Subject: Home telepresence robot that carries the owner's tablet

Hello,

We supply equipment to care services. Families want to look in on a parent, move from room to room and talk face to face. We need a small telepresence robot with a holder for the family's own tablet. The tablet makes the call and steers the robot over Bluetooth. We expect to sell 3,000 a year.

It must take tablets 115 to 186 mm wide and up to 10 mm thick, 0.7 kg at most, and leave room for a charging plug 26 mm wide at the middle of the lower edge. One person should be able to put the tablet in. The middle of the screen should stay between 700 and 1,000 mm above the floor and tilt at least 25° up and down by remote control. People will push the screen by hand, and that must not break anything.

The robot should weigh no more than 5 kg without the tablet, be no wider than 300 mm, and turn round in a 600 mm gap beside a bed. It needs at least 0.6 m/s, must climb and stand any way round on a 1 in 10 ramp, and should cross 10 mm door strips. It must stop before a stair. People will lift it by its head. It may sit in a van at 60 °C.

One charge must last 10 hours and also feed the tablet at 5 V. Recharging may take 8 hours. Our dock has an infrared beacon and a nose 70 mm wide and 40 mm high, with 19 V on two flat plates, 54 mm between centres and 25 to 40 mm above the floor. A 19 V adapter with a 5.5 x 2.1 mm plug must work too. The battery needs an IEC 62133 certificate.

The target is 200 euros ex works, without the tablet. The maker is a plastics and sheet-metal shop. Its mould slides only draw square to the press, and its assembly bench has no time for adjusting or calibrating.

Regards,
Purchasing

**Design reasoning**

**What the brief asks of the structure**

At its limits the robot weighs 5.7 kg with a tablet, or 56 N. I take four load cases: a 1 in 10 ramp, a 10 mm strip, a 62 N lift by the head (5.7 kg plus a tenth), and a tablet pushed home with 30 N.

**1. Standing on three points**

Two driven wheels and one castor under the nose turn the robot on the spot, so the head needs no pan axis. A self-balancing pair of wheels would use current all day and fall over when switched off. Two castors would make four contacts, and an uneven floor could then unload a driven wheel.

The castor runs 174 mm ahead of the axle when trailing. I estimate the centre of mass at 67 mm ahead of the axle and 285 mm high. An acetal skid under the tail, 13 mm off the floor, touches at about 13° of tipping. The weight would pass the axle only at atan(67/210) = 18°, so the robot falls back onto its castor.

The castor wheel is 28 mm across. A 50 mm one would swing through a much wider pocket, and the present pocket already ends about 2 mm from the screw boss of the nose sensor.

**2. Wheel drive within 300 mm**

- On the ramp: (5.6 N slope + 1.7 N rolling) x 0.075 m / 2 = 0.27 N m a wheel, against 0.4 rated.
- Lifting a driven wheel over 10 mm: 17 N x 37 mm = 0.64 N m, against a 1.0 N m current limit.

Brushed 37 mm gearmotors of 100:1 do this, and they suit the price better than brushless drives. They lie back to back, with 48 mm between them for plugs. Each gearbox bearing carries its wheel. With a threefold bump the load is 51 N, 17 mm out from the bearing, which puts about 50 MPa in the 6 mm shaft where its flat begins. The motor's supplier must confirm that the bearing takes this load.

**3. A stiff neck on a plastic body**

The neck could be a plastic shell alone. Two cemented ABS halves, 45 mm across with 2.4 mm walls, give about 200 N m² of bending stiffness and would creep in a hot van. A 15 x 15 x 1.5 mm steel tube gives 2,330 mm⁴ x 210 GPa = 490 N m². The tube therefore carries the load and the shells cover it. A lift at the head's tail, the worst place, puts 62 N x 165 mm / 310 mm³ = 33 MPa in the full section. The peg hole in one wall raises that locally, at most about threefold to 100 MPa, still below the yield of 235.

The tube's foot is screwed to two folded steel legs, and these to a 4 mm steel floor frame that also carries both motors. No plastic lies in those joints. The frame's weight sits low, which helps against tipping, though not enough for a pushed screen. The legs stand ahead of the battery, which comes out downward.

The shells are pegged near the root. From 20 to 60 °C they outgrow the steel by about 590 mm x 78e-6 x 40 = 1.8 mm. The head's skirt leaves 2.2 mm, so only 0.4 mm remains for the tolerances of shells and tube.

**4. Tilting a screen that people push**

Looking 30° down, the tablet hangs 72 mm ahead of the axis: 0.7 x 9.81 x 0.072 = 0.49 N m, or about 0.55 with the holder. A spur gearmotor would need current or a brake to hold that. A worm gearmotor rated at 1.0 N m locks itself, but a hand could strip its teeth.

A slip clutch protects it. A disc spring presses a brass plate between a steel collar and a keyed washer with 540 N. Two faces at about 7 mm radius and a friction of about 0.21 give 1.6 N m. The nut tightens against a shoulder, so the part sizes set the spring and the bench has nothing to adjust. The potentiometer turns with the holder, beyond the clutch, and reads true after a slip.

**5. Gripping any tablet with one free hand**

One fixed and one moving jaw would need 71 mm of travel and leave a small tablet 35 mm off centre. Two identical jaws with racks on one pinion each move 45 mm, keep the tablet central and open together when one is drawn. The foam pads span 106 to 196 mm, and the lips open to 191 mm.

Each spring has a rate of 0.24 N/mm and is stretched 50 mm on a 186 mm tablet, giving 12 N. A ledge on two posts carries the weight, with 28 mm between them for the plug.

**6. Seeing a stair in time**

The nose sensor looks 15° down from 60 mm, so its beam lands 300 mm ahead of the castor. I expect a clear signal with the edge still 245 mm away. Only the driven wheels brake, and braking unloads them. At a friction of 0.3 the deceleration is 1.2 m/s², so from the motors' full 0.73 m/s the robot would stop in 220 + 15 = 235 mm. That is too tight, so the controller holds the speed to 0.65 m/s, which takes 174 + 13 = 187 mm.

Five sensors look for edges, three for obstacles and one for the dock. All nine use one board outline and two hood shapes, which saves tooling.

**7. Power and leads**

The bought 11.1 V, 5 Ah pack holds 55 Wh: 20 for ten hours of calls, 25 for the tablet and 10 for the way home. Charging at 1 A takes about 6 hours.

Three leads run inside the neck tube, to the tilt motor, the angle board and the tablet's outlet. Soft liners with a 9 x 9 mm way protect them and pass their plugs. The outlet lead has 83 mm free at the tilt joint, where looking down takes 69. A rocker switch cuts all drives.

The tablet steers through a Bluetooth module on the main board. Its aerial lies at the board's edge, 8 mm clear of the steel battery strap, which would weaken it.

**Making 3,000 a year**

- Shells, wheels, jaws and hoods: moulded ABS or PC-ABS, unpainted, with drafted walls mostly 2 to 3 mm thick. Side openings are eased for slides that draw square.
- Tilt bracket: glass-filled nylon, moulded round its steel stub.
- Tyres: moulded natural rubber, stretched 2% over a ridge on the wheel.
- Frame, legs, brackets, strap and contacts: laser-cut and, where needed, folded. No press dies.
- Spine: bent square tube, with two laser-cut plates welded on in a jig.
- Hubs, shaft, stub, clutch plate, bushes and skid: turned.
- Pads: die-cut foam and rubber.
- Lens, pinion and neck liners: moulded polycarbonate, acetal and TPE.
- Clutch washer: laser-cut and ground. Boards: soldered FR4. Jaw springs: wound steel wire.
- Bought: motors, castor, battery, radio module, switch, sockets, potentiometer, disc spring, pins and screws.

**Assembly and service**

1. Fit the castor, skid, switch, power socket, contacts and sensors to the tub.
2. Screw in the frame, then the motors on their brackets, the battery strap and the main board.
3. Weld the spine, cement the neck shells round it, draw in the leads and snap in the lamps.
4. Pass the foot through the cover and screw on the legs.
5. Build the tilt drive, close the head, then fit the holder and clamp.
6. Plug in the leads, lower the top onto two pilot pins and screw it from below.
7. Fit the battery, hatch, hubs, wheels and caps.

The battery comes out after two screws, and the lamps come out from the front.

**Check against the brief**

- Tablet width and thickness: met, 106 to 191 mm from the front and 11 mm thick.
- Plug: met, 28 mm.
- Loading by one person: to be tested, from above or from the front with one jaw drawn.
- Bluetooth steering: met, by a module on the main board; its link to the tablet is to be tested.
- Screen height: met, about 807 to 899 mm over all tilts, with tablets 190 to 241 mm tall.
- Tilt: met, 30° each way.
- Pushed screen: missed, as the robot topples at about 4 N and the clutch slips only at (1.6 + 0.5) / 0.15 = 14 N, since the push must also lift the tablet and holder. Clutch torque to be tested, as it follows friction.
- Mass: about 4.5 kg estimated; to be weighed.
- Width: met, 266 mm.
- Turning: met, under 525 mm.
- Speed: met by calculation, 0.65 m/s. The motors still reach 0.6 at 11.1 x 0.6 / 0.73 = 9.1 V, with the battery nearly empty.
- Ramp: drive torque met; standing limit about 11° estimated, to be tested. There is no parking brake, so creep with the motors shorted must be tested too. Shorted motors brake only while turning, so the controller then holds the wheels by their encoders, with 5.6 N x 0.075 m / 2 = 0.21 N m each, against 0.4 rated. Switched off, only gear friction holds them, which must be tested as well.
- 10 mm strips: missed from a standstill. At a friction of 0.5 the small castor climbs about 3 mm. Crossing with a run-up is to be tested. Climbing 10 mm takes a castor wheel of about 28 x 10 / 3 = 93 mm, a far bigger nose and, if the strip is met squarely, a friction of 37 / 65 = 0.57 at the driven wheels; would wedges at the strips do?
- Stairs: to be tested. The margin is 58 mm on a slippery floor at 0.65 m/s; at 0.73 it would be only 10 mm.
- Lift by the head: to be tested at the head's two screws, 31 N each if lifted right above them, at its tail hook, and at the two crown screws, which a lift at the tail pries with 62 N x 52 mm = 3.2 N m.
- 60 °C: neck growth not shown to fit, as the tolerances may use up the gap; they must be added up, and gap and skirt lengthened to suit. The whole robot is to be tested.
- Ten hours, and charging in 8: to be tested. The tablet's outlet switches off after 25 Wh, which is 2.5 W over ten hours, or 2.5 hours at its full 10 W. Is that enough for your tablets? If not, the battery must grow.
- Dock and adapter: contact pitch (54 mm), height (up to 37 mm) and plug size (5.5 x 2.1 mm) met; the recess, 78 mm wide and open up to 77 mm above the floor, takes the nose; docking to be tested.
- Battery certificate: to be obtained from the supplier.
- No adjusting at the bench: met for the clutch; whether the sensors work uncalibrated is to be tested.
- 200 euros: not costed; parts and moulds must be priced before release. Brushed motors, shared sensor boards, identical jaws and unpainted shells serve it; twenty moulds work against it.

Two weak spots remain. A steady push of about 3.7 N at the top of the screen tips the robot back onto its skid. Little more throws it over, perhaps onto someone. The base needs skids beside the nose and farther back. For the clutch to slip first, the rear ones must reach at least 14 x 990 / 56 - 67 = 180 mm behind the axle, well past the tail; that reach, or a weaker clutch, must be worked out with the dock, the ramp and the tail sensors' view. From the side, the 300 mm width allows 56 x 150 / 990 = 8 N at most, so that stays a miss: may the base be wider? The manual must warn of it as well. The grip on a 115 mm tablet falls to about 3.5 N, so the ledge and lips do most of the holding. That must be tried looking 30° down, and the springs made stiffer if the tablet slips.

The new skids are not yet in the model that follows. It can't be released before they are in. Your answers on the strips, the width and the tablet's supply must come first too, as a bigger castor, base or battery changes the tub and its mould.

design.py (build123d, millimetres) builds the pieces and their assembly, and ends with product, the parts list, where each made piece names the folder of its shop programs. Its other words: bodies: what moves as one, the first standing still; joins: how the copies of a body hold; joints: a tree, each at 0 in the pose drawn; after: joints that move first; stops: copies that meet at the end of a range; couples: gears, screws, belts and cables; rolls: how it runs on the floor; springs: their two ends; cables: drawn only; order: each copy with the way it comes from, and how far; show: about six seconds of the product at work; comes_out: pulls right out; along: threaded on before the wire is fixed; prop: only held or worked on; in_place: wound, tied or threaded where it sits; carries: the load of its use; yearly: how many are made in a year; spec: the ratings, loads, sizes and flows of such a product; drives: what moves each axis; tools: tool points with their payload. Part 1 of 4:

FILE: design.py
"""The nose points to -Y; the origin is on the floor under the middle of the axle."""
import math
from bisect import bisect
from functools import cache
from itertools import accumulate

from build123d import *


# ---- Base: skin
AXLE_Z = 75
BASE_HALF = 127  # to the edge of each wheel arch
BASE_WALL = 3
FLOOR_Z = 25
FLOOR_TOP = FLOOR_Z + BASE_WALL
ARCH = [(-85, 48), (-84, 68), (-84, 108), (-49, 148), (0, 163), (49, 148), (84, 108), (84, 68), (85, 48)]  # its inside clears the fitted tyre by 3
HUMP = [  # control rows of the cover from the middle outward: x, then (y, z) from nose to tail
    (0, [(-261, 48), (-259, 70), (-234, 104), (-161, 140), (-77, 178), (14, 206), (71, 161), (109, 92), (113, 48)]),
    (32, [(-259, 48), (-257, 70), (-232, 104), (-160, 139), (-78, 177), (13, 202), (69, 157), (108, 92), (112, 48)]),
    (60, [(-247, 48), (-245, 72), (-221, 105), (-155, 138), (-74, 170), (10, 189), (67, 149), (104, 90), (108, 48)]),
    (77, [(-227, 48), (-224, 72), (-201, 105), (-142, 137), (-64, 166), (13, 177), (69, 142), (100, 88), (103, 48)]),
    (84, [(-212, 48), (-208, 70), (-179, 102), (-124, 134), (-52, 162), (18, 171), (71, 137), (97, 86), (100, 48)]),
    (98, [(-168, 48), (-163, 69), (-133, 102), (-88, 136), (-28, 160), (32, 158), (75, 126), (92, 80), (95, 48)]),
    (113, [(-114, 48), (-110, 68), (-94, 104), (-58, 143), (-7, 162), (44, 150), (81, 114), (87, 73), (89, 48)]),
    (127, ARCH),
    (134, ARCH),
]
CREASE = [(0, 0.66, 0), (0.08, 0.7, 0), (0.16, 0.76, 3), (0.25, 0.81, 3), (0.35, 0.85, 1.8), (0.46, 0.86, 0), (1, 0.86, 0)]  # a soft ridge from each step of the seam to its arch: share along and across the cover, height
CREASE_HALF = 0.11  # as a share across the cover
SEAM = [(-280, 68), (-236, 75), (-200, 60), (-78, 74), (78, 83), (130, 87)]  # (y, z) of the joint between cover and tub
SEAM_R = 40  # at its corners
TUB_RINGS = [(FLOOR_Z, 24), (27.5, 20.5), (32, 17), (39, 13), (48, 9), (57, 6), (66, 3.6), (75, 1.9), (84, 0.8), (93, 0)]  # z, and how far the side is drawn in
TUB_EASE = 0.65  # the share of that which is left out beside the tyres
LIP_H, LIP_GAP = 2, 0.2

# ---- Neck: skin
NECK_R, NECK_Y, NECK_Z = 950, -33, 640  # the arc of its middle line, and that arc's rearmost point
NECK_LEAN = 23.5  # of the straight run at the root
NECK_TOP, NECK_GAP = 800, 2.2  # the shells stop short inside the head's skirt, and have room to grow on the spine up to 60 C
NECK_WALL = 2.4
NECK_ROWS = [(-680, 75, 61), (-400, 58, 51), (-150, 45, 45), (50, 39, 40), (180, 37, 37)]  # run from the rearmost point, depth, width
NECK_FULL = 3.2
ROOT_Y, ROOT_Z, ROOT_SLOPE = -160, 150, 29  # the plane on which the neck meets the cover
COLLAR_RINGS = [(0, 0), (3, 0.6), (6, 2.3), (8.7, 5.8), (11, 11.5), (14, 20), (20, 30)]  # depth under that plane, flare

# ---- Head: skin, about the tilt axis
TILT_Y, TILT_Z, TILT_NOW = -83, 838, 10
HEAD_R, HEAD_HALF, HEAD_FULL, HEAD_WALL = 38, 29, 2.8, 2.4
HEAD_ROWS = [(0, HEAD_HALF, -HEAD_R, HEAD_R), (14, HEAD_HALF, -HEAD_R, HEAD_R), (38, 28, -35, 30), (62, 24, -31, 20), (77, 21, -28, 13)]  # y, half width, bottom, top
HEAD_TAIL = 12
THROAT_RINGS = [(-5, 0), (-2.5, 0.15), (0, 0.5), (4, 1.7), (7, 3.4), (10, 5.4), (14, 7.4), (20, 8.5)]  # rise over the spine's crown, flare
SKIRT, SKIRT_W, SKIRT_L, SKIRT_Y = 2, 38.2, 39, -46.1  # how far it stands off the neck, and the pocket in it
NECK_END_Y = -46.5

# ---- Holder: x across, y up the tablet from the jaws' middle, z back from the tablet's rear face
TILT_DEPTH = 61  # to the tilt axis
TABLET_W, TABLET_H, TABLET_T = 186, 241, 9
TABLET_Y = 30
HOLDER_WALL, HOLDER_SPLIT = 2, 8
CROSS_W, CROSS_H, CROSS_BACK = 104, 58, 31
SHIELD = [(24.5, -100.5, 12), (39, -22, 60), (39, 51, 37)]  # the corners of one side from the bottom up, each with its radius
SHIELD_BACK = [(-105, 18), (-15, 28.5), (58, 16)]  # (y, z) on the arc of its back
SHIELD_HOLES, SHIELD_HOLE = [(0, 42), (0, 33)], 3

# ---- Screws: thread, length, head diameter, head height
TAP_22, TAP_29, TAP_35 = (2.2, 6.5, 4.2, 1.8), (2.9, 9.5, 5.5, 2.4), (3.5, 13, 6.6, 2.9)
PILOT_22, PILOT_29, PILOT_35 = 1.75, 2.3, 2.8
WIDE_PILOT_22, WIDE_PILOT_29 = 1.9, 2.5  # in polycarbonate and filled nylon
WASHER_25, WASHER_3, WASHER_4 = (2.7, 6, 0.5), (3.2, 7, 0.5), (4.3, 9, 0.8)  # bore, outside, thickness
NUT_H, NUT_POCKET = 2.4, 5.7  # M3, 5.5 across flats
BOSS_22, BOSS_29, BOSS_35 = 4.6, 6.2, 7
CLEAR_22, CLEAR_3, CLEAR_35, CLEAR_4 = 2.5, 3.4, 4, 4.5

# ---- Mouldings
SHUT_OFF = 3  # the lean of a notch's sides, where the mould's halves shut on each other
TUB_ROUND, WHEEL_ROUND, HOLDER_ROUND = 1.5, 1.25, 1  # inside corners between walls have half the wall

# ---- Base: inside
TOWERS = [(side * x, y, top) for x, y, top in ((64, -160, 115), (84, -85, 131), (54, 66, 125)) for side in (1, -1)]  # carry the cover's screws
TOWER_BORE, TOWER_WALL, COVER_HOLE = 8.4, 2, 14
PLATE_Z, PLATE_T = 31, 4  # the steel frame that ties the neck's root to both motors, thick enough to be tapped M4
PLATE_TOP = PLATE_Z + PLATE_T
PLATE_SIDE = [(48, -148), (75, -122), (75, -38), (95, -38), (95, 36), (52, 36), (52, 14)]
PLATE_SCREWS = [(side * x, y) for x, y in ((64, -118), (60, 26)) for side in (1, -1)]
CUP_BORE, CUP_OPEN = 10, 9
SLOT_X, SLOT_Y, WELL_TOP, WELL_ENDS = 105, 65, 60, (-72, 58)  # the wheel's slot in the floor, and the wall inside it
RECESS_W, RECESS_TOP, RECESS_R, RECESS_Y, WALL_LEAN = 78, 77, 12, 71, 18  # docking recess in the tail
RECESS_KNEE, JACK_Z, JACK_LEAN, JACK_HOLE = 61, 69, 1.5, 8.2  # DC socket 5.5 x 2.1 with an M8 thread, for a 19 V adapter
CASTOR_Y, CASTOR_H, CASTOR_R, CASTOR_TRAIL, CASTOR_POCKET, CASTOR_PLATE = -184, 38, 14, 10, 56, 1.5
CASTOR_HOLES = [(x, y) for x in (15, -15) for y in (12, -12)]
SKID_Y, SKID_D, SKID_ROUND, SKID_BORE, SKID_CLEAR, SKID_FLOOR = 61, 16, 3, 7.5, 13, 2.5  # clears a 12.7 threshold
SWITCH_FACE, SWITCH_CUT, SWITCH_GRIP = (-58, 98.3, 70, -170, 11), (19.4, 12.9), 3.5  # in the tail, beside the recess: x, y, z, heading, pitch
CONTACT_X, CONTACT_Y, CONTACT_W, CONTACT_T, CONTACT_R, CONTACT_LEG, CONTACT_BEND = 27, 62, 10, 0.3, 1, 14, 62

# ---- Sensors: z is the line of sight, from the face of the board
BOARD_T = 1.6
SENSOR_W, SENSOR_H, SENSOR_DROP, SENSOR_HOLE_X, SENSOR_PLUG_Y = 30, 20, 2, 11.5, -7.5
EYE_W, EYE_H, EYE_WALL, EYE_STAND, EYE_FLANGE = 20, 11, 1.3, 2.2, 1.3
EYE_X, CHAMBER_W = 4.7, 8.1  # diode and receiver each look out of a chamber of their own
WIDE_MOUTH, SLIT_MOUTH = (7.4, 4.4), (5.4, 3)  # an obstacle sensor sees 22 degrees to each side; an edge sensor's slit keeps its light off the near floor
HOOD_NOSE, HOOD_LUG_Y, HOOD_LUG_W, HOOD_LUG_T, HOOD_ARM_T, HOOD_REACH, HOOD_HOLE = 14.5, -14.2, 16, 1.8, 2.2, 15, 3.2  # the screw passes behind the board's socket
EDGE_PITCH = 15  # the nose's beam meets the floor 300 ahead of the castor, and nine tenths of its echo are gone with an edge 245 ahead
EYE_TOE = 8  # the two forward eyes are turned out so little that their beams cross 115 ahead of the nose
EYES = {  # x, y, z, heading, pitch
    "nose edge": (0, -250.2, 60, 0, EDGE_PITCH),
    "left edge": (98, -147, 50, 74, EDGE_PITCH), "right edge": (-98, -147, 50, -74, EDGE_PITCH),
    "left tail edge": (90, 85, 50, 164, EDGE_PITCH), "right tail edge": (-90, 85, 50, -164, EDGE_PITCH),
    "left eye": (34, -244.9, 56, EYE_TOE, 0), "right eye": (-34, -244.9, 56, -EYE_TOE, 0), "tail eye": (17, 80, 53, 180, 0),
    "beacon": (-17, 80, 53, 180, 0),
}
EDGE_EYES = sum("edge" in name for name in EYES)

# ---- Wheel drive: z runs out along the axle from the robot's middle
MOTOR_FACE, MOTOR_OFFSET, MOTOR_PCD, SHAFT_D, SHAFT_FLAT = 96, 7, 31, 6, 2.5  # 37 mm gearmotor: six M3 on a 31 circle, 6 mm D shaft
MOTOR_HOLES = [(MOTOR_PCD / 2 * math.cos(math.radians(a)), MOTOR_PCD / 2 * math.sin(math.radians(a)) - MOTOR_OFFSET) for a in range(0, 360, 60)]
MOTOR_SCREWS = [MOTOR_HOLES[k] for k in (1, 2, 4, 5)]
BRACKET_T, BRACKET_R = 3, 3
BRACKET_W, BRACKET_TOE, BRACKET_TOP_R, BRACKET_BORE = 64, 66, 22, 12.4
BRACKET_SCREWS = [(x, y) for x in (73, 84) for y in (25, -25)]
HUB_START, HUB_FLANGE, HUB_FACE, HUB_END = 104, 114, 119, 121
HUB_D, HUB_FLANGE_D, HUB_PILOT, HUB_SET, HUB_PCR = 16, 34, 12, 109, 12
WHEEL_IN, WHEEL_OUT, WHEEL_R, WHEEL_WALL, WELL_R = 107, 130.5, 60.4, 2.5, 34
TYRE_STRETCH = 1.2  # on the radius: 2%
TYRE_R, TYRE_OUT, RIDGE_H, RIDGE_W, RIDGE_LAND = 75, 131, 0.8, 3.2, 1.6
CAP_R, CAP_OUT, CATCH_Z, CAP_BARB, CATCHES = 40, 133, 124, 0.45, (30, 150, 270)
PRY_W, PRY_H, PRY_DEEP = 6, 1, 3  # a notch under the cap's rim takes a screwdriver

# ---- Battery and main board
PACK_Y, PACK_W, PACK_L, PACK_H = -68, 111, 68, 19  # six 18650 cells
PACK_PLUG_X, PACK_PLUG_Z, PACK_PLUG_L = -38, 9, 5
HATCH_Y, HATCH_W, HATCH_L, HATCH_R, HATCH_RIM, HATCH_PLAY = -62.5, 122, 87, 5, 2, 0.3  # in the underside
HATCH_EAR, HATCH_SCREW, HATCH_RIBS, BAY_W, BAY_L = 17, 49.5, (-40, -14, 14, 40), 113, 81  # the bay is the frame's opening for the pack and its plug
CAGE_T, CAGE_R, CAGE_H, CAGE_HALF, CAGE_END, CAGE_TOE, CAGE_SCREW_X, CAGE_TAB_W, CAGE_TAB_H = 1, 1, 22.4, 56, 34.5, 72, 65.5, 60, 14
STANDOFFS, STANDOFF_D, STANDOFF_H = [(x, y) for x in (49, -49) for y in (22, -22)], 4.2, 8
MAIN_W, MAIN_L, MAIN_NOTCH = 140, 80, 9
MAIN_Z = PLATE_TOP + CAGE_H + STANDOFF_H
RADIO_L, RADIO_W, RADIO_AT = 15, 10, (62, 13)  # on the main board, with its aerial out past the steel strap
PLUGS = {  # sockets on the main board
    "right edge": (-59, -34), "right eye": (-46, -34), "lamps": (-29, -34), "nose edge": (-13, -34), "tilt": (-1, -34), "angle": (10, -34), "outlet": (21, -34), "left eye": (46, -34), "left edge": (59, -34),
    "left motor": (64, -15), "right motor": (-64, -15),
    "right tail edge": (-60, 34), "switch": (-44, 33), "battery": (-27, 33), "beacon": (-10, 34), "tail eye": (10, 34), "jack": (33, 34), "dock": (45, 34), "left tail edge": (60, 34),
}

# ---- Neck: inside
SPINE, SPINE_WALL, SPINE_CORNER, SPINE_START, SPINE_TURN, SPINE_TAIL = 15, 1.5, 2, -529, 8, 37  # square steel tube
SPINE_SLOT = SPINE + 0.5
LINER_WAY, LINER_DEEP, LINER_FLANGE, LINER_TIGHT = 9, 8, 1.5, 0.6  # a soft bush in each end of the tube keeps the leads off its edge and passes their plugs
RIB_RUNS = (-400, -290, -180, -70, 40, 120)
LAP = 1.5
PEG_RUN, PEG_HOLE, PEG_PLAY, PEG_CORE, PEG_WEB = -430, 6, 0.2, 3.2, 24  # ties the shells to the spine near their root
FOOT_W, FOOT_L, FOOT_R, FOOT_SLOT, LAMP_WAY = 40, 78, 9, (-18, 12.8), -28  # y runs up the root plane
GROMMET_HOLE, GROMMET_BORE = 11, 8
FOOT_SCREWS = [(x, y) for x in (12.5, -12.5) for y in (23, -23)]
SHEET_T, SHEET_R = 2, 2
ROOT_W, ROOT_IN, ROOT_ENDS, ROOT_FOOT, ROOT_TOE = 46, 8.2, (-32, 27.5), (-148, -109), 42
ROOT_SCREWS = [(side * 33, y) for side in (1, -1) for y in (-141, -116)]
ROOT_PINS = [(side * 33, sum(ROOT_FOOT) / 2) for side in (1, -1)]  # stand in the frame, and the legs find them before the screws go in
CLINCH_HOLE, ROOT_HOLE, PIN_D, PIN_L, PIN_HOLE = 5.4, 4.8, 4, 10, 4.5
CROWN_W, CROWN_L, CROWN_SLOT, CROWN_SCREW_Y = 27, 31, 16.4, 12
LENS_RUN, LENS_L, LENS_W, LENS_T, LENS_SEAT = -459, 44, 9, 1.8, 30
SLEEVE_W, SLEEVE_L, SLEEVE_WALL, SLEEVE_END = 7.4, 40, 1.4, 2.5  # behind the lens
LENS_DEEP, LENS_SCREW, LENS_ARM_W, LENS_ARM_T, LENS_BARB = 10, 15, 5, 1.2, 0.7
LAMP_W, LAMP_L, LAMP_PITCH = 7, 38, 6.5
LAMP_SPOTS, SPOT_D, SPOT_DEEP = [(0, (k - 1.5) * LAMP_PITCH) for k in range(4)], 4, 0.3

# ---- Head: inside
WORM_W, WORM_H, WORM_ENDS, WORM_MOTOR_D, WORM_MOTOR_END, WORM_PLUG_X = 21, 32, (-15, 31), 24.4, 62, 9  # worm gearmotor 4632
TILT_BODY, TILT_FLAT, TILT_PILOT, PILOT_L = 5.96, 2.5, 3, 2.6  # in the gear motor's 6 mm D bore, and in the stub
STUB_HEX, STUB_START, STUB_SHOULDER, JOURNAL_D, JOURNAL_END, POT_D, POT_FLAT, POT_END = 10, 11.6, 15.3, 4.44, 20.5, 4, 1.5, 25
STUB_GROOVE, STUB_GROOVE_D = (12.6, 13.9), 8  # the bracket's nylon fills it
COLLAR_D, CLUTCH_D, KEYED_D, CLUTCH_SHIFT = 16, 20, 19, 6.7  # collar, plate and keyed washer: they slip at 1.6 N m, under what the worm's teeth bear
CLUTCH_COLLAR, CLUTCH_PLATE, CLUTCH_WASHER, CLUTCH_SPRING = 1.2, 2.4, 1.8, 0.85  # thicknesses, from the gear motor outward
CLUTCH_BORE, CLUTCH_SEAT, KEY_FLATS, KEY_PLAY = 9, 8.96, 7, 0.15  # the plain seat of plate, washer and spring, with two flats for the washer
CLUTCH_TIGHT, CLUTCH_LEAD, LIP_BORE = 0.08, 0.3, 16.6  # the plate's knurl stands over its size; the lip behind it passes the collar
DISC_SPRING = (9.2, 18, 0.7)  # DIN 2093 B 18: 1.2 high when free, 540 N as fitted
SUPPORT_WASHER, CLUTCH_NUT = (6, 12, 1.2), (6, 10, 3)  # DIN 988 and ISO 4035, drawn tight against the seat's shoulder, so that no setting can be lost
BUSH_START, BUSH_FLANGE, BUSH_END, BUSH_D, BUSH_FLANGE_D, BUSH_BORE = 15.4, 16.4, 19.1, 8, 11, 4.5
POT_X, POT_T, POT_W, POT_LEGS = 22, 3, 12, (-2.5, 0, 2.5)
ANGLE_ENDS, ANGLE_W, ANGLE_RIB, ANGLE_PLUG_Y = (-20.5, 7.5), 14, -17.4, -13  # the board that holds the potentiometer against turning
HEAD_SCREWS, CRADLE_Y, CRADLE_TOP = [(20.5, 13.5), (-20.5, 13.5)], 16, (-2.5, 9)  # the upper cradle leaves room for the outlet's lead
HOOK_Y, HOOK_W, HOOK_T, HOOK_L, HOOK_BARB = 74, 6, 1.4, 6, 0.85  # closes the tail, where the neck is in a driver's way
HEAD_SLOT_W, HEAD_SLOT_Y = 21, -27.5
STEM_W, STEM_T, STEM_WAY = 20, 9, (14, 5.4)  # the way passes the outlet's plug
FLANGE_L, FLANGE_Z, FLANGE_T, FLANGE_BOSS, STEM_SCREW_Y = 43, 19, 3, 25.2, 18
FLANGE_LEAD = 0.7  # leads the flange into the holder's pocket and clears its rounded corner
SHROUD_R, SHROUD_WALL, SHROUD_RIM, CHEEK_IN, CHEEK_OUT, EAR_R = 32.3, 2.2, 9.5, 11.4, 15, 13.5
LEAD_D, LEAD_X, LEAD_BEND = 1.5, 5.2, 2.3  # the outlet's lead is a flat silicone twin, which lies beside the stem's lower screw
GRIP_W, GRIP_RIDGE, GRIP_YS = 3.4, 0.3, (-7.5, -12.5)  # a groove in the flange, whose two ridges pinch the lead against the holder
LEAD_WINDOW = ((3.5, 8.5), (-24.5, -15))  # in the holder's back, passes the lead's plug
TIE_Y, TIE_W, TIE_T, TIE_HEAD = 22, 2.5, 1, 4.5  # the lead's other anchor: a cable tie round the gearbox
LEAD_LOOP = [(-25.4, -0.4), (-19, -3.3), (-16, 3), (-17.3, 11), (-17.7, 18.5), (-14.3, 25), (-7, 28.2), (0.5, 27.6), (7, 23.7), (13.5, 19)]  # (y, z): 83 hang free between stem and tie, where looking down takes 69

# ---- Clamp
HOLDER_FACE = 1
HOLDER_SCREWS = [(side * x, y) for x, y in ((14, 37), (19, -52)) for side in (1, -1)]  # behind the tablet
JAW_H, JAW_LIP_X, JAW_BACK_X, JAW_IN, JAW_WALL, JAW_LIP_Z, JAW_PLATE_Z, JAW_LEAD = 50, 90.6, 92.5, 101, 2.5, -12, 13, 1.5
JAW_OPEN, JAW_SHUT, STOP_X = 5, -40, 49  # the lips open to 191
ARM_W, ARM_START, ARM_LEAD = 34, 46.5, 0.8
TONGUE_Y, FIN_Y, FINGER_L = (-9.6, -3.4), (10.6, 13.2), 12  # two fingers keep each arm in its guide at the open stop, and pass the other jaw's when it shuts
RAIL_START, RAIL_T = 38, 1.1  # a rail in the holder's back lies over each finger
MODULE, PINION_TEETH, BACKLASH, PRESSURE_ANGLE = 0.8, 18, 0.12, 20  # a pinion between two racks keeps the tablet in the middle
PITCH_R = MODULE * PINION_TEETH / 2
PINION_BORE, PINION_FLANGE_R, PINION_FLANGE = 4.9, 10, (9.7, 11.2)  # its flange keeps both racks in the tray
BEAM_Y, BEAM_Z, BEAM_END, RACK_TEETH = (PITCH_R + 1.25 * MODULE, 16.5), (3.2, 9.5), 90, range(-3, 18)
SPRING_D, SPRING_WIRE, SPRING_FREE, SPRING_COILS = 7, 0.7, 35, 40  # pulls 12 N on a 9.7 inch tablet, 6 N on a 7.9 inch one
SPRING_Y, SPRING_Z, SPRING_ENDS, SPRING_POST, LUG_T = 21.7, 8.5, (-45, 40), 2.6, 3
SPRING_L = SPRING_ENDS[1] - SPRING_ENDS[0]
LEDGE_W, LEDGE_T, LEDGE_LIP, LEDGE_LIP_Z, LEDGE_POST = 40, 7, 4, -11, 6  # 28 between the posts, for a 30-pin plug of 26
LEDGE_SCREW_X = (LEDGE_W - LEDGE_POST) / 2
LEDGE_Y = TABLET_Y - TABLET_H / 2 - 1
USB_W, USB_T, USB_L, USB_Y, USB_Z = 15, 7, 14, -100.5, 9  # USB-A outlet: mouth 12.5 x 5.1
OUTLET_W, OUTLET_ENDS, OUTLET_SCREWS, OUTLET_PLUG_Y = 24, (4.5, 33), [(8.5, 26), (-8.5, 26)], 25.5  # its board, from the mouth up
USB_LUG_PITCH, USB_LUG_Y, USB_LUG_HOLE = 13.14, 10.2, 2.3  # the lugs of the USB-A socket's shell


# ---- Curves and lofts
def sin(degrees):
    return math.sin(math.radians(degrees))


def cos(degrees):
    return math.cos(math.radians(degrees))


def tan(degrees):
    return math.tan(math.radians(degrees))


def between(table, at, column=1):
    """Straight-line value of a table's column where its first column is at."""
    k = min(max(bisect([row[0] for row in table], at), 1), len(table) - 1)
    a, b = table[k - 1], table[k]
    return a[column] + (b[column] - a[column]) * (at - a[0]) / (b[0] - a[0])


def blend(points, t):
    """The point at t (0 to 1) on the cubic B-spline of these control points."""
    spans = len(points) - 3
    knots, s = [0] * 3 + list(range(spans + 1)) + [spans] * 3, t * spans
    i = min(max(int(s), 0), spans - 1)
    d = points[i:i + 4]
    for r in (1, 2, 3):
        shares = [(s - knots[i + j + r]) / (knots[i + j + 4] - knots[i + j + r]) for j in range(4 - r)]
        d = [[u + (v - u) * f for u, v in zip(a, b)] for a, b, f in zip(d, d[1:], shares)]
    return d[0]


def curve(points, **more):
    return Edge.make_spline([Vector(*p) for p in points], parameters=list(range(len(points) + more.get("periodic", 0))), **more)


def chain(*runs):
    """A closed wire through these runs of points: each is a spline or a single corner, and straight lines join them."""
    edges = []
    for run, following in zip(runs, runs[1:] + runs[:1]):
        if len(run) > 1:
            edges.append(curve(run))
        if (Vector(*run[-1]) - Vector(*following[0])).length > 1e-6:
            edges.append(Edge.make_line(run[-1], following[0]))
    return Wire(edges)


def oval(half, high, full, count=12, draft=2):
    """Points at even steps on half an oval, from (half, 0) over (0, high) to (-half, 0); its sides lean in by the draft."""
    turns = [k * math.pi / 400 for k in range(401)]
    rise = [abs(math.sin(t)) ** (2 / full) if 0 < k < 400 else 0 for k, t in enumerate(turns)]
    lean = min(tan(draft) * abs(high), 0.6 * half)
    fine = [Vector((half - lean * r) * math.copysign(abs(math.cos(t)) ** (2 / full), math.cos(t)), high * r) for t, r in zip(turns, rise)]
    run = [0, *accumulate((b - a).length for a, b in zip(fine, fine[1:]))]
    spots = [(bisect(run, s := run[-1] * k / count) - 1, s) for k in range(1, count)]
    points = [fine[0], *(fine[i] + (fine[i + 1] - fine[i]) * ((s - run[i]) / (run[i + 1] - run[i])) for i, s in spots), fine[-1]]
    return [(p.X, p.Y) for p in points]


def slab(width, height, radius, z0, z1, draft=1.0, at=(0, 0)):
    """A rounded rectangle at z0 that narrows by the draft toward z1."""
    less = abs(z1 - z0) * tan(draft)
    with BuildPart() as block:
        for z, step in ((z0, 0), (z1, less)):
            with BuildSketch(Plane.XY.offset(z)):
                with Locations(at):
                    RectangleRounded(width - 2 * step, height - 2 * step, max(radius - step, 0.3))
        loft(ruled=True)
    return block.part


def post(at, diameter, z0, z1, draft=0.5):
    """A round post or hole of this diameter at z0, which narrows by the draft toward z1 (widens, if it is negative)."""
    plane = Plane((at[0], at[1], z0), z_dir=(0, 0, 1 if z1 > z0 else -1))
    if not draft:
        return Solid.make_cylinder(diameter / 2, abs(z1 - z0), plane)
    return Solid.make_cone(diameter / 2, diameter / 2 - abs(z1 - z0) * tan(draft), abs(z1 - z0), plane)


def pilot(at, diameter, z0, z1):
    """A deep cored hole for a tapping screw, which has this diameter where the thread grips."""
    return post(at, diameter + 0.1, z0, z1)


def rib(xs, ys, z0, z1, draft=0.5):
    """A block over these spans at z0, which narrows by the draft toward z1 (widens, if it is negative)."""
    (x0, x1), (y0, y1), less = sorted(xs), sorted(ys), abs(z1 - z0) * tan(draft)
    faces = [[(x0 + s, y0 + s, z), (x1 - s, y0 + s, z), (x1 - s, y1 - s, z), (x0 + s, y1 - s, z)] for z, s in ((z0, 0), (z1, less))]
    sides = [[faces[0][k], faces[0][k - 1], faces[1][k - 1], faces[1][k]] for k in range(4)]
    return Solid(Shell([Face(Wire.make_polygon(corners)) for corners in faces + sides])).fix()


def span(middle, width):
    return middle - width / 2, middle + width / 2


def brick(xs, ys, zs):
    (x0, x1), (y0, y1), (z0, z1) = sorted(xs), sorted(ys), sorted(zs)
    return Solid.make_box(x1 - x0, y1 - y0, z1 - z0, Plane((x0, y0, z0)))


def turned(profile):
    """The body that a profile of (radius, z) sweeps about Z."""
    with BuildPart() as body:
        with BuildSketch(Plane.XZ):
            Polygon(*profile, align=None)
        revolve(axis=Axis.Z)
    return body.part


def strip(corners, thickness, radius):
    """The section of a bent sheet along this middle line."""
    with BuildSketch() as section:
        with BuildLine():
            FilletPolyline(*corners, radius=radius + thickness / 2)
            offset(amount=thickness / 2, side=Side.BOTH, kind=Kind.ARC)
        make_face()
        for end, before in ((corners[0], corners[1]), (corners[-1], corners[-2])):
            way = Vector(*end) - Vector(*before)
            with Locations(Location(end, math.degrees(math.atan2(way.Y, way.X)))):
                Rectangle(thickness, 2 * thickness, align=(Align.MIN, Align.CENTER), mode=Mode.SUBTRACT)
    return section.sketch


def hexagon(plane, flats, length):
    with BuildPart() as bar:
        with BuildSketch(plane):
            RegularPolygon(flats / 2, 6, major_radius=False)
        extrude(amount=length)
    return bar.part


def d_section(diameter, flat):
    """A round section with a flat on its -Y side."""
    with BuildSketch() as section:
        Circle(diameter / 2)
        with Locations((0, -flat - diameter / 2)):
            Rectangle(2 * diameter, diameter, mode=Mode.SUBTRACT)
    return section.sketch


# ---- Base skin
HUMP_NET = [[(side * x, y, z) for y, z in row] for side, rows in ((-1, HUMP[:0:-1]), (1, HUMP)) for x, row in rows]
HUMP_STEPS = [k / 32 for k in range(33)]


@cache
def hump_row(u):
    return [blend([row[j] for row in HUMP_NET], u) for j in range(len(ARCH))]


def hump_point(u, v, inset=0.0):
    """A point of the cover, u from wheel to wheel and v from nose to tail, inset from its outside."""
    point = Vector(*blend(hump_row(u), v))
    across, along = Vector(*blend(hump_row(u + 1e-5), v)) - point, Vector(*blend(hump_row(u), v + 1e-5)) - point
    across = across.normalized() if 0 < u < 1 else Vector(1, 0, 0)
    aside = min(abs(max(u, 1 - u) - between(CREASE, v)) / CREASE_HALF, 1)
    return point + across.cross(along.normalized()).normalized() * (between(CREASE, v, 2) * cos(90 * aside) ** 2 - inset)


@cache
def hump(inset=0.0):
    return Solid.make_loft([chain([hump_point(u, k / 20, inset) for k in range(21)]) for u in HUMP_STEPS])


@cache
def seam_line(end):
    """Points of the seam across the nose (end 0) or the tail (1), each with the level direction into the base."""
    points = []
    for u in HUMP_STEPS:
        low, high = 0.0, 0.4
        for _ in range(20):
            middle = (low + high) / 2
            x, y, z = blend(hump_row(u), abs(end - middle))
            low, high = (middle, high) if z < between(SEAM, y) else (low, middle)
        points.append(Vector(x, y, z))
    runs = [Vector(1, 0), *(b - a for a, b in zip(points, points[2:])), Vector(1, 0)]
    return [(p, Vector(-r.Y, r.X).normalized() * (1 - 2 * end)) for p, r in zip(points, runs)]


def plan_ring(z, inset, drawn_in=None):
    """The seam's outline at height z, inset; with drawn_in, the side of the tub at that height."""
    runs = [[p + inward * (inset + (0 if drawn_in is None else (drawn_in - between(TUB_RINGS, p.Z)) * (1 - TUB_EASE * (p.X / HUMP[-1][0]) ** 4))) for p, inward in seam_line(end)] for end in (0, 1)]
    return chain([(p.X, p.Y, z) for p in runs[0]], [(p.X, p.Y, z) for p in runs[1][::-1]])


@cache
def bowl(inset=0.0):
    """The tub's body, inset from its outside."""
    rings = []
    for k, (z, drawn_in) in enumerate(TUB_RINGS):
        (z0, a), (z1, b) = TUB_RINGS[max(k - 1, 0)], TUB_RINGS[min(k + 1, len(TUB_RINGS) - 1)]
        lean = math.atan2(a - b, z1 - z0)
        rise, inward = (inset, inset * math.tan(math.pi / 4 - lean / 2)) if k == 0 else (inset * math.sin(lean), inset * math.cos(lean))
        rings.append(plan_ring(z + rise, inward, drawn_in))
    return Solid.make_loft(rings)


def under_seam(lift=0.0):
    with BuildPart() as room:
        with BuildSketch(Plane.YZ) as side:
            Polygon((SEAM[0][0] - 60, -40), (SEAM[-1][0] + 60, -40), (SEAM[-1][0] + 60, SEAM[-1][1] + lift), *[(y, z + lift) for y, z in SEAM[::-1]], (SEAM[0][0] - 60, SEAM[0][1] + lift), align=None)
            fillet(side.vertices().filter_by_position(Axis.X, SEAM[1][0] - 1, SEAM[2][0] + 1), SEAM_R)
        extrude(amount=200, both=True)
    return room.part


# ---- Neck skin
ROOT = Plane((0, ROOT_Y, ROOT_Z), x_dir=(1, 0, 0), z_dir=(0, -sin(ROOT_SLOPE), cos(ROOT_SLOPE)))


def neck_plane(run):
    """The plane across the neck at this run from its rearmost point: x across, y to the rear, z up the neck."""
    angle = max(math.degrees(run / NECK_R), -NECK_LEAN)
    up = Vector(0, -sin(angle), cos(angle))
    on_arc = Vector(0, NECK_Y - NECK_R * (1 - cos(angle)), NECK_Z + NECK_R * sin(angle))
    return Plane(on_arc + up * (run - math.radians(angle) * NECK_R), x_dir=(1, 0, 0), z_dir=up)


def neck_half(run, side, inset=0.0, start=0.0):
    """Points of the neck's front (-1) or rear (1) half section, from start behind its middle."""
    depth, width = (sum(between(NECK_ROWS, run + step, column) for step in (-60, -30, 0, 30, 60)) / 5 for column in (1, 2))
    return [neck_plane(run).from_local_coords((x, start + y, 0)) for x, y in oval(width / 2 - inset, side * (depth / 2 - inset) - start, NECK_FULL, count=16)]


NECK_RUNS = range(-600, 181, 39)
NECK = neck_plane(LENS_RUN)  # the shells are drawn square to the straight run


@cache
def neck(side, inset, start=0.0):
    return NECK.to_local_coords(Solid.make_loft([chain(neck_half(run, side, inset, start)) for run in NECK_RUNS]))


def neck_wall(side):
    """The wall of a neck shell: the front has a tongue, the rear a rebate."""
    land, lap = (NECK_WALL / 2 + 0.05, LAP) if side < 0 else (NECK_WALL / 2 - 0.05, LAP + 0.1)
    wires = []
    for run in NECK_RUNS:
        low, high = neck_half(run, side, land), neck_half(run, side, land, lap)
        wires.append(chain(neck_half(run, side), low[-1:], high[-1:], neck_half(run, side, NECK_WALL, lap)[::-1], high[:1], low[:1]))
    return NECK.to_local_coords(Solid.make_loft(wires))


@cache
def root_outline():
    """Where the neck's outside meets the root plane."""
    ends = [neck_half(run, 1) + neck_half(run, -1)[-2:0:-1] for run in (-660, -470)]
    heights = [[ROOT.to_local_coords(p).Z for p in points] for points in ends]
    return [a + (b - a) * (h0 / (h0 - h1)) for a, b, h0, h1 in zip(*ends, *heights)]


@cache
def collar(inset=0.0):
    """The flare by which the cover rises to the neck: its front carries the neck's lean on, its rear stands upright."""
    outline, rings = root_outline(), []
    for k, (depth, flare) in enumerate(COLLAR_RINGS):
        (d0, f0), (d1, f1) = COLLAR_RINGS[max(k - 1, 0)], COLLAR_RINGS[min(k + 1, len(COLLAR_RINGS) - 1)]
        lean, points = math.atan2(f1 - f0, d1 - d0), []
        for before, p, after in zip(outline[-1:] + outline, outline, outline[1:] + outline[:1]):
            out = Vector(after.Y - before.Y, before.X - after.X).normalized()
            q = p + out * (flare * (1 - 0.3 * abs(out.Y) - 0.35 * max(-out.Y, 0)) - inset * math.cos(lean)) - Vector(0, max(-out.Y, 0) * depth * tan(NECK_LEAN) * 0.8)
            drop = depth * (1 + (q.Y - ROOT_Y) / 260) + inset * (math.sin(lean) if k else 0) + (inset / cos(ROOT_SLOPE) if k == 0 else inset * 0.6 * (1 - math.sin(lean)))
            points.append((q.X, q.Y, ROOT_Z + (q.Y - ROOT_Y) * tan(ROOT_SLOPE) - drop))
        rings.append(Wire([curve(points, periodic=True)]))
    return Solid.make_loft(rings)


# ---- Head skin
@cache
def head_rows(inset):
    """Sections (y, half width, bottom, top): a ball about the tilt axis, the tapering body, and a blunt tail."""
    radius, half = HEAD_R - inset, HEAD_HALF - inset
    rows = [(-radius * cos(a), half * (1 - cos(a) ** HEAD_FULL) ** (1 / HEAD_FULL), -radius * sin(a), radius * sin(a)) for a in (7, 13, 21, 30, 40, 50, 60, 70, 80)]
    for k in range(11):
        y, half, low, high = blend(HEAD_ROWS, k / 10)
        rows.append((y, half - inset, low + inset, high - inset * (1 + 0.008 * k)))
    for a in (15, 30, 44, 57, 69, 79):
        size, swell = cos(a) ** 0.7, 1 - 0.2 * sin(a)
        rows.append((y + (HEAD_TAIL - inset) * sin(a), (half - inset) * size * swell ** 0.6, (low + inset) * size * swell ** 0.4, (high - inset * 1.08) * size * swell ** 1.4))
    return rows


@cache
def head(inset=0.0, side=0):
    """The head's body, or its upper (1) or lower (-1) half."""
    wires = []
    for y, half, low, high in head_rows(inset):
        upper, lower = ([(x, y, z) for x, z in oval(half, reach, HEAD_FULL, draft=3)] for reach in (high, low))
        wires.append(chain(upper, lower[::-1]) if side == 0 else chain(upper if side > 0 else lower))
    return Solid.make_loft(wires)


def oval_ring(half, reach, y, z):
    rear, front = ([(u, y + v, z) for u, v in oval(half, way * reach, NECK_FULL, draft=0)] for way in (1, -1))
    return Wire([curve(rear + front[-2:0:-1], periodic=True)])


@cache
def throat(inset=0.0):
    """The flare under the head, with the skirt in which the neck ends; with an inset, the room over its floor."""
    rings = []
    for rise, flare in [ring for ring in THROAT_RINGS if ring[0] >= 0 or not inset]:
        half, reach = NECK_ROWS[-1][2] / 2 + SKIRT + flare * 0.15 - inset, NECK_ROWS[-1][1] / 2 + SKIRT + 0.4 + flare - inset
        z = NECK_TOP - TILT_Z + rise + inset * (1 if rise == 0 else 0.85)
        rings.append(oval_ring(half, reach, SKIRT_Y - TILT_Y, z))
    return Solid.make_loft(rings)


# ---- Holder skin
def shield(z0, z1, inset0, inset1):
    """A drafted slab of the shield's outline."""
    with BuildPart() as block:
        for z, inset in ((z0, inset0), (z1, inset1)):
            with BuildSketch(Plane.XY.offset(z)) as outline:
                Polygon(*[(x, y) for x, y, _ in SHIELD], *[(-x, y) for x, y, _ in SHIELD[::-1]], align=None)
                if inset:
                    offset(amount=-inset, kind=Kind.INTERSECTION)
                for _, y, radius in SHIELD:
                    fillet(outline.vertices().filter_by_position(Axis.Y, y - inset - 0.1, y + inset + 0.1), radius - inset)
        loft(ruled=True)
    return block.part


@cache
def holder_back_body(inset=0.0, rounded=True):
    """Shield and cross housing behind the split; with an inset, the room in them."""
    start = HOLDER_SPLIT - (1 if inset else 0)
    with BuildPart() as crown:
        add(shield(start, CROSS_BACK + 2, inset, inset + 3))
        with BuildSketch(Plane.YZ):
            with BuildLine():
                arc = ThreePointArc(*[(y, z - inset) for y, z in SHIELD_BACK])
                Polyline(arc @ 1, (SHIELD_BACK[-1][0], 0), (SHIELD_BACK[0][0], 0), arc @ 0)
            make_face()
        extrude(amount=CROSS_W, both=True, mode=Mode.INTERSECT)
        if rounded:
            fillet([e for e in crown.edges() if e.bounding_box().min.Z > start + 1], 4.5 - inset)
    with BuildPart() as cross:
        add(slab(CROSS_W - 2 * inset, CROSS_H - 2 * inset, 8 - inset, start, CROSS_BACK - inset, draft=2))
        if rounded:
            fillet(cross.edges().group_by(Axis.Z)[-1], 5 - inset)
    with BuildPart() as body:
        add(crown.part)
        add(cross.part)
        if rounded and not inset:
            fillet([e for e in body.edges(Select.NEW) if e.center().Z > start + 1], HOLDER_ROUND)
    return body.part


@cache
def holder_front_body(inset=0.0):
    """The tray in front of the split; with an inset, the room in it."""
    top, face = HOLDER_SPLIT + (1 if inset else 0), HOLDER_FACE + inset
    return shield(top, face, inset, inset + 0.3) + slab(CROSS_W - 2 * inset, CROSS_H - 2 * inset, 8 - inset, top, face, draft=2)


@cache
def socket_ball(more):
    """The hollow in the holder's back in which the head's ball turns."""
    half, radius = HEAD_HALF + more, HEAD_R + more
    points = [(x, TILT_DEPTH - r) for x, r in oval(half, radius, HEAD_FULL, count=16, draft=0)[1:-1]]
    with BuildPart() as ball:
        with BuildSketch(Plane.XZ):
            with BuildLine():
                Spline(*points)
                Polyline(points[-1], (points[-1][0], TILT_DEPTH), (points[0][0], TILT_DEPTH), points[0])
            make_face()
        revolve(axis=Axis((0, 0, TILT_DEPTH), (1, 0, 0)), revolution_arc=180)
    return ball.part.rotate(Axis((0, 0, TILT_DEPTH), (1, 0, 0)), -90)


# ---- Places in the base
def facing(x, y, z, heading, pitch):
    """A place on the tub's side: z looks out of it, y is up."""
    return Plane((x, y, z), x_dir=(cos(heading), sin(heading), 0), z_dir=(sin(heading) * cos(pitch), -cos(heading) * cos(pitch), -sin(pitch))).location


def hood_foot(pitch):
    """The knee of a hood's foot, which lies level: y is up, z ahead."""
    return Pos(0, HOOD_LUG_Y, EYE_STAND) * Rot(-pitch, 0, 0)


CONTACT_SCREWS = [(side * CONTACT_X, CONTACT_Y) for side in (1, -1)]
HOODS = [facing(*face) * Pos(0, 0, -HOOD_NOSE) for face in EYES.values()]
HOOD_SEATS = [(place * hood_foot(pitch) * Pos(0, 0, -HOOD_REACH * cos(pitch))).position for place, (*_, pitch) in zip(HOODS, EYES.values())]
KNEE_Y = RECESS_Y + (RECESS_KNEE - FLOOR_Z) * tan(WALL_LEAN)
JACK = facing(0, KNEE_Y + (JACK_Z - RECESS_KNEE) * tan(JACK_LEAN), JACK_Z, 180, JACK_LEAN)
SWITCH = facing(*SWITCH_FACE)
HATCH_SCREWS = [(0, HATCH_Y + side * HATCH_SCREW) for side in (1, -1)]


def castor_pocket(more):
    """Rounded at its roof and its mouth; with more, its back."""
    radius, roof, floor = CASTOR_POCKET / 2 + more, CASTOR_H + more, FLOOR_Z + more
    mouth = radius + (roof - floor) * tan(2)
    with BuildPart() as pocket:
        with BuildSketch(Plane.XZ) as section:
            Polygon((0, floor - 2), (mouth + 6 - more, floor - 2), (mouth + 6 - more, floor), (mouth, floor), (radius, roof), (0, roof), align=None)
            for corner, size in (((radius, roof), TUB_ROUND + more), ((mouth, floor), TUB_ROUND + BASE_WALL - more)):
                fillet(section.vertices().sort_by_distance(corner)[0], size)
        revolve(axis=Axis.Z)
    return Pos(0, CASTOR_Y) * pocket.part


def tub_dents(more):
    """Castor pocket, screw towers and cups as hollows from below; with more, their backs."""
    start, side = FLOOR_Z + (1 if more > 1 else -20), more * TOWER_WALL / BASE_WALL
    return [
        castor_pocket(more),
        *[post((x, y), TOWER_BORE + 2 * side, top - BASE_WALL + more, start, -1) for x, y, top in TOWERS],
        *[post(at, CUP_BORE + 2 * more, PLATE_Z - BASE_WALL + more, start, -2) for at in PLATE_SCREWS + ROOT_SCREWS],
    ]


def recess(more):
    """The docking recess, open below and behind: an arch whose back wall leans as the tail does, and stands up behind the DC socket."""
    half, bottom, top = RECESS_W / 2 + more, FLOOR_Z - 20, RECESS_TOP + more
    y, z = KNEE_Y - more, RECESS_KNEE + more * tan(WALL_LEAN / 2)
    with BuildPart() as room:
        with BuildSketch(Plane.XZ) as arch:
            Polygon((-half - 3, bottom), (half + 3, bottom), (half, top), (-half, top), align=None)
            fillet(arch.vertices().group_by(Axis.Y)[-1], RECESS_R + more)
        extrude(amount=-200)
        with BuildSketch(Plane.YZ):
            Polygon((y - z * tan(WALL_LEAN), 0), (150, 0), (150, 2 * z), (y + z * tan(JACK_LEAN), 2 * z), (y, z), align=None)
        extrude(amount=RECESS_W, both=True, mode=Mode.INTERSECT)
        fillet([e for e in room.edges() if e.bounding_box().max.Y < KNEE_Y + 1 and e.center().Z > bottom + 1 and abs(e.center().Z - z) > 1], TUB_ROUND + more)
    return room.part


def window(face, width, height, radius, lean, behind=1):
    """An opening in the tub's side, which leans so much; it is eased toward a slide that draws square to the robot."""
    *_, heading, pitch = face
    place, square, deep = facing(*face), 90 * round(heading / 90), 7 + behind
    inner = Plane(place * Pos(0, 0, -BASE_WALL - behind) * Rot(lean - pitch, 0, 0))
    sight, draw = (inner.to_local_coords(inner.origin + v) for v in (Plane(place).z_dir, Vector(sin(square), -cos(square))))
    sight, draw, height = sight * (deep / sight.Z), draw * (deep / draw.Z), height / cos(pitch - lean)
    with BuildPart() as opening:
        with BuildSketch(inner):
            RectangleRounded(width, height, radius)
        with BuildSketch(Plane(inner.location * Pos((sight + draw) / 2))):
            RectangleRounded(width + abs(sight.X - draw.X) + 0.3, height + abs(sight.Y - draw.Y) + 0.3, radius)
        loft(ruled=True)
    return opening.part


def tub_windows():
    return {
        **{name: window(face, EYE_W + 0.3, EYE_H + 0.3, 2, WALL_LEAN, 3 if abs(face[3]) == EYE_TOE else 1) for name, face in EYES.items()},
        "switch": window(SWITCH_FACE, *SWITCH_CUT, 0.3, SWITCH_FACE[-1]),
        "jack": JACK * post((0, 0), JACK_HOLE, -BASE_WALL - 1, 2, -2.5),
    }


def hatch_outline(more):
    with BuildSketch() as outline:
        RectangleRounded(HATCH_W + 2 * more, HATCH_L + 2 * more, HATCH_R + more)
        SlotCenterToCenter(2 * HATCH_SCREW, HATCH_EAR + 2 * more, rotation=90)
    return outline.sketch


def lip_band(inset, drop):
    """What lies inside the seam's outline, down to drop under the seam."""
    return Solid.extrude(Face(plan_ring(50, inset)), (0, 0, 45)) - under_seam(-drop)


@cache
def make_tub():
    with BuildPart() as room:
        add(bowl(BASE_WALL))
        add(recess(BASE_WALL), mode=Mode.SUBTRACT)
        at_recess = room.edges(Select.NEW)
        fillet(at_recess + [e for e in room.faces().sort_by(Axis.Z)[0].edges() if e not in at_recess], TUB_ROUND)
    with BuildPart() as tub:
        add(bowl())
        add(room.part, mode=Mode.SUBTRACT)
        add(under_seam() & brick(span(0, 2 * BASE_HALF), (-300, 300), (0, 200)), mode=Mode.INTERSECT)
        add(lip_band(BASE_WALL / 2 - LIP_GAP / 2, LIP_H + LIP_GAP), mode=Mode.SUBTRACT)
        # Towers, pocket, bosses and the walls inside the wheels
        add(tub_dents(BASE_WALL))
        fillet([e for e in tub.edges(Select.NEW).filter_by(GeomType.CIRCLE) if e.radius < CASTOR_POCKET / 2], TUB_ROUND)
        add([post(p, BOSS_29, z, FLOOR_Z + 1, -1) for *p, z in HOOD_SEATS])
        add([post((x, CASTOR_Y + y), BOSS_29, CASTOR_H + 9, CASTOR_H + 1, -1) for x, y in CASTOR_HOLES] + [post((0, SKID_Y), BOSS_35, FLOOR_Z + 12, FLOOR_Z + 1, -1)])
        add([rib((side * (SLOT_X - 3.2), side * (SLOT_X - 0.8)), WELL_ENDS, FLOOR_Z + 1, WELL_TOP) for side in (1, -1)])
        fillet(tub.edges(Select.NEW).filter_by(Axis.Y).sort_by(lambda e: abs(e.center().X))[:2], TUB_ROUND)
        # Ribs under the frame, round the hatch
        add([rib((-92, 92), span(y, 1.8), FLOOR_Z + 1, PLATE_Z) for y in (0, 10)])
        add([rib(span(side * x, 1.8), ys, FLOOR_Z + 1, PLATE_Z) for x, ys in ((16, (-145, -108)), (16, (-17, 34)), (HATCH_W / 2 + 1.4, (-112, 10))) for side in (1, -1)])
        with BuildSketch(Plane.XY.offset(FLOOR_TOP)):
            with Locations(*CONTACT_SCREWS):
                Circle(NUT_POCKET / 2 + 1.8)
                RegularPolygon(NUT_POCKET / 2, 6, major_radius=False, mode=Mode.SUBTRACT)
        extrude(amount=NUT_H - 0.4)
        # Hollows from below
        add([*tub_dents(0), recess(0)], mode=Mode.SUBTRACT)
        add([brick((side * SLOT_X, side * 140), span(0, 2 * SLOT_Y), (20, FLOOR_TOP + 3)) for side in (1, -1)], mode=Mode.SUBTRACT)
        # Openings for the sensors, the switch, the DC socket, the hatch and the contacts' screws
        add(list(tub_windows().values()), mode=Mode.SUBTRACT)
        with BuildSketch(Plane.XY.offset(FLOOR_Z - 1)):
            with Locations((0, HATCH_Y)):
                add(hatch_outline(HATCH_PLAY))
            with Locations(*CONTACT_SCREWS):
                Circle(CLEAR_3 / 2)
        extrude(amount=BASE_WALL + 1.5, mode=Mode.SUBTRACT)
        # Screw holes
        add([
            *[post((x, y), CLEAR_35, top - 4, top + 1, 0) for x, y, top in TOWERS],
            *[post(at, CLEAR_4, FLOOR_Z, PLATE_Z + 1, 0) for at in PLATE_SCREWS],
            *[post(at, CUP_OPEN, FLOOR_Z, PLATE_Z + 1, 0) for at in ROOT_SCREWS],  # their heads bear on the steel
            *[pilot(p, PILOT_29, z + 1, FLOOR_TOP - 0.5) for *p, z in HOOD_SEATS],
            *[post((x, CASTOR_Y + y), PILOT_29, CASTOR_H - 1, CASTOR_H + 10, 0) for x, y in CASTOR_HOLES],
            pilot((0, SKID_Y), PILOT_35, FLOOR_Z - 1, FLOOR_Z + 13),
        ], mode=Mode.SUBTRACT)
    return tub.part

@cache
def make_base_cover():
    with BuildPart() as room:
        add([hump(BASE_WALL), collar(BASE_WALL)])
        add([post((x, y), BOSS_35, top, top + 40, -1) for x, y, top in TOWERS], mode=Mode.SUBTRACT)
    with BuildPart() as cover:
        add([hump(), collar()])
        add(brick(span(0, 2 * BASE_HALF), (-300, 300), (52, 250)), mode=Mode.INTERSECT)
        add(room.part, mode=Mode.SUBTRACT)
        add(under_seam() - lip_band(BASE_WALL / 2 + LIP_GAP / 2, LIP_H), mode=Mode.SUBTRACT)
        add([pilot((x, y), PILOT_35, top - 1, top + COVER_HOLE) for x, y, top in TOWERS], mode=Mode.SUBTRACT)
        # The spine's foot passes through the collar's top, so that the neck screws clamp steel on steel
        with BuildSketch(Plane.XY.offset(ROOT_Z - 30)):
            with Locations((0, ROOT.offset(-BASE_WALL / 2).origin.Y)):
                RectangleRounded(FOOT_W + 0.8, FOOT_L * cos(ROOT_SLOPE) + BASE_WALL * sin(ROOT_SLOPE) + 0.8, FOOT_R - 1)
        extrude(amount=60, mode=Mode.SUBTRACT)
    return cover.part


BRACKET_HOLES = [(side * x, y) for x, y in BRACKET_SCREWS for side in (1, -1)]
CAGE_SCREWS = [(side * CAGE_SCREW_X, PACK_Y) for side in (1, -1)]
PLATE_TAPPED = PLATE_SCREWS + BRACKET_HOLES + CAGE_SCREWS + HATCH_SCREWS
PLATE_OUTLINE = PLATE_SIDE + [(-x, y) for x, y in PLATE_SIDE[::-1]]


def make_floor_plate():
    with BuildPart() as plate:
        with BuildSketch() as outline:
            Polygon(*PLATE_OUTLINE, align=None)
            fillet(outline.vertices(), 5)
            with Locations((0, HATCH_Y)):
                RectangleRounded(BAY_W, BAY_L, 2, mode=Mode.SUBTRACT)
            with Locations(*PLATE_TAPPED):
                Circle(2, mode=Mode.SUBTRACT)  # M4
            with Locations(*ROOT_SCREWS):
                Circle(ROOT_HOLE / 2, mode=Mode.SUBTRACT)
            with Locations(*ROOT_PINS):
                Circle(PIN_D / 2, mode=Mode.SUBTRACT)
        extrude(amount=PLATE_T)
    return plate.part


def hatch_cups(more):
    """The hollows for the heads of the hatch's screws; with more, their backs."""
    return [post((x, y - HATCH_Y), CUP_BORE + 2 * more, PLATE_Z - FLOOR_Z - BASE_WALL + more, 1 if more > 1 else -1, -2) for x, y in HATCH_SCREWS]


def make_battery_hatch():
    """Its rim and cups bear on the frame, and its ribs hold the pack up against the strap's pad."""
    seat, bed = PLATE_Z - FLOOR_Z, PLATE_TOP - FLOOR_Z
    with BuildPart() as hatch:
        add(slab(HATCH_W, HATCH_L, HATCH_R, 0, seat))
        add(slab(HATCH_W - 2 * HATCH_RIM, HATCH_L - 2 * HATCH_RIM, HATCH_R - HATCH_RIM, seat, BASE_WALL), mode=Mode.SUBTRACT)
        with BuildSketch():
            SlotCenterToCenter(2 * HATCH_SCREW, HATCH_EAR, rotation=90)
        extrude(amount=BASE_WALL, taper=1)
        add(hatch_cups(BASE_WALL))
        add([rib(span(x, 1.8), span(0, HATCH_L - HATCH_RIM), 1, seat) for x in HATCH_RIBS])
        add([rib(span(x, 1.6), span(PACK_Y - HATCH_Y, PACK_L - 4), seat, bed) for x in HATCH_RIBS])
        add([*hatch_cups(0), *[post((x, y - HATCH_Y), CLEAR_4, 0, bed, 0) for x, y in HATCH_SCREWS]], mode=Mode.SUBTRACT)
    return hatch.part


def make_motor_bracket():
    """Drawn as the left one stands on the floor plate."""
    axle, middle = AXLE_Z - PLATE_TOP, MOTOR_FACE + BRACKET_T / 2
    with BuildPart() as bracket:
        with BuildSketch(Plane.XZ):
            add(strip([(BRACKET_TOE, BRACKET_T / 2), (middle, BRACKET_T / 2), (middle, axle - MOTOR_OFFSET + BRACKET_TOP_R)], BRACKET_T, BRACKET_R))
        extrude(amount=BRACKET_W / 2, both=True)
        with BuildSketch(Plane.YZ) as face:
            Rectangle(BRACKET_W, axle - MOTOR_OFFSET + BRACKET_TOP_R, align=(Align.CENTER, Align.MIN))
            fillet(face.vertices().group_by(Axis.Y)[-1], BRACKET_TOP_R)
            with Locations((0, axle)):
                Circle(BRACKET_BORE / 2, mode=Mode.SUBTRACT)
                with Locations(*MOTOR_SCREWS):
                    Circle(CLEAR_3 / 2, mode=Mode.SUBTRACT)
        extrude(amount=MOTOR_FACE + 10, mode=Mode.INTERSECT)
        with Locations(*BRACKET_SCREWS):
            Cylinder(CLEAR_4 / 2, 3 * BRACKET_T, mode=Mode.SUBTRACT)
    return bracket.part


def make_battery_strap():
    side, end, top = CAGE_HALF + CAGE_T / 2, CAGE_END + CAGE_T / 2, CAGE_H + CAGE_T / 2
    with BuildPart() as strap:
        with BuildSketch(Plane.XZ):
            add(strip([(-CAGE_TOE, CAGE_T / 2), (-side, CAGE_T / 2), (-side, top), (side, top), (side, CAGE_T / 2), (CAGE_TOE, CAGE_T / 2)], CAGE_T, CAGE_R))
        extrude(amount=CAGE_END - 2 * CAGE_R, both=True)
        with BuildSketch(Plane.YZ):
            add(strip([(-end, CAGE_H - CAGE_TAB_H), (-end, top), (end, top), (end, CAGE_H - CAGE_TAB_H)], CAGE_T, CAGE_R))
        extrude(amount=CAGE_TAB_W / 2, both=True)
        with Locations(*[(x, y, top) for x, y in STANDOFFS]):
            Cylinder(STANDOFF_D / 2, 3, mode=Mode.SUBTRACT)
        with Locations((CAGE_SCREW_X, 0), (-CAGE_SCREW_X, 0)):
            Cylinder(CLEAR_4 / 2, 4, mode=Mode.SUBTRACT)
    return strap.part


ROOT_UNDER = ROOT.offset(-PLATE_T)  # the underside of the spine's foot
ROOT_BEND = SHEET_R + SHEET_T
ROOT_LEG = [*[tuple(ROOT_UNDER.from_local_coords((0, y, -ROOT_BEND)))[1:] for y in ROOT_ENDS], *[(y, PLATE_TOP + ROOT_BEND) for y in ROOT_FOOT[::-1]]]  # (y, z) of its flat part


def root_bracket(side):
    """The left (1) or right (-1) of the two legs that carry the neck down to the floor plate."""
    leg = ROOT_W / 2 - SHEET_T / 2
    with BuildPart() as bracket:
        with BuildSketch(Plane(ROOT_UNDER.from_local_coords((0, ROOT_ENDS[1], 0)), x_dir=(1, 0, 0), z_dir=-ROOT.y_dir)):
            add(strip([(ROOT_IN, -SHEET_T / 2), (leg, -SHEET_T / 2), (leg, -2 * ROOT_BEND)], SHEET_T, SHEET_R))
            Rectangle(2 * ROOT_W, 2 * ROOT_BEND, mode=Mode.INTERSECT)
        extrude(amount=ROOT_ENDS[1] - ROOT_ENDS[0])
        with BuildSketch(Plane.YZ.offset(leg)):
            Polygon(*ROOT_LEG[::-1], align=None)
        extrude(amount=SHEET_T / 2, both=True)
        with BuildSketch(Plane.XZ.offset(-ROOT_FOOT[1])):
            add(strip([(leg, PLATE_TOP + 2 * ROOT_BEND), (leg, PLATE_TOP + SHEET_T / 2), (ROOT_TOE, PLATE_TOP + SHEET_T / 2)], SHEET_T, SHEET_R))
            Rectangle(3 * ROOT_TOE, 2 * (PLATE_TOP + ROOT_BEND), mode=Mode.INTERSECT)
        extrude(amount=ROOT_FOOT[1] - ROOT_FOOT[0])
        add([ROOT_UNDER * post(at, CLEAR_4, 1, -SHEET_T - 1, 0) for at in FOOT_SCREWS], mode=Mode.SUBTRACT)
        add([post(at, hole, PLATE_Z, PLATE_TOP + ROOT_BEND, 0) for spots, hole in ((ROOT_SCREWS, CLINCH_HOLE), (ROOT_PINS, PIN_HOLE)) for at in spots], mode=Mode.SUBTRACT)
        if side < 0:
            mirror(about=Plane.YZ, mode=Mode.REPLACE)
    return bracket.part


def make_left_root_bracket():
    return root_bracket(1)


def make_right_root_bracket():
    return root_bracket(-1)


def make_skid():
    with BuildPart() as skid:
        Cylinder(SKID_D / 2, FLOOR_Z - SKID_CLEAR, align=(Align.CENTER, Align.CENTER, Align.MIN))
        fillet(skid.edges().sort_by(Axis.Z)[0], SKID_ROUND)
        add([post((0, 0), SKID_BORE, 0, FLOOR_Z - SKID_CLEAR - SKID_FLOOR, 0), post((0, 0), CLEAR_35, 0, FLOOR_Z, 0)], mode=Mode.SUBTRACT)
    return skid.part


CONTACT_FOOT = (-5, RECESS_Y - CONTACT_Y + 0.5)
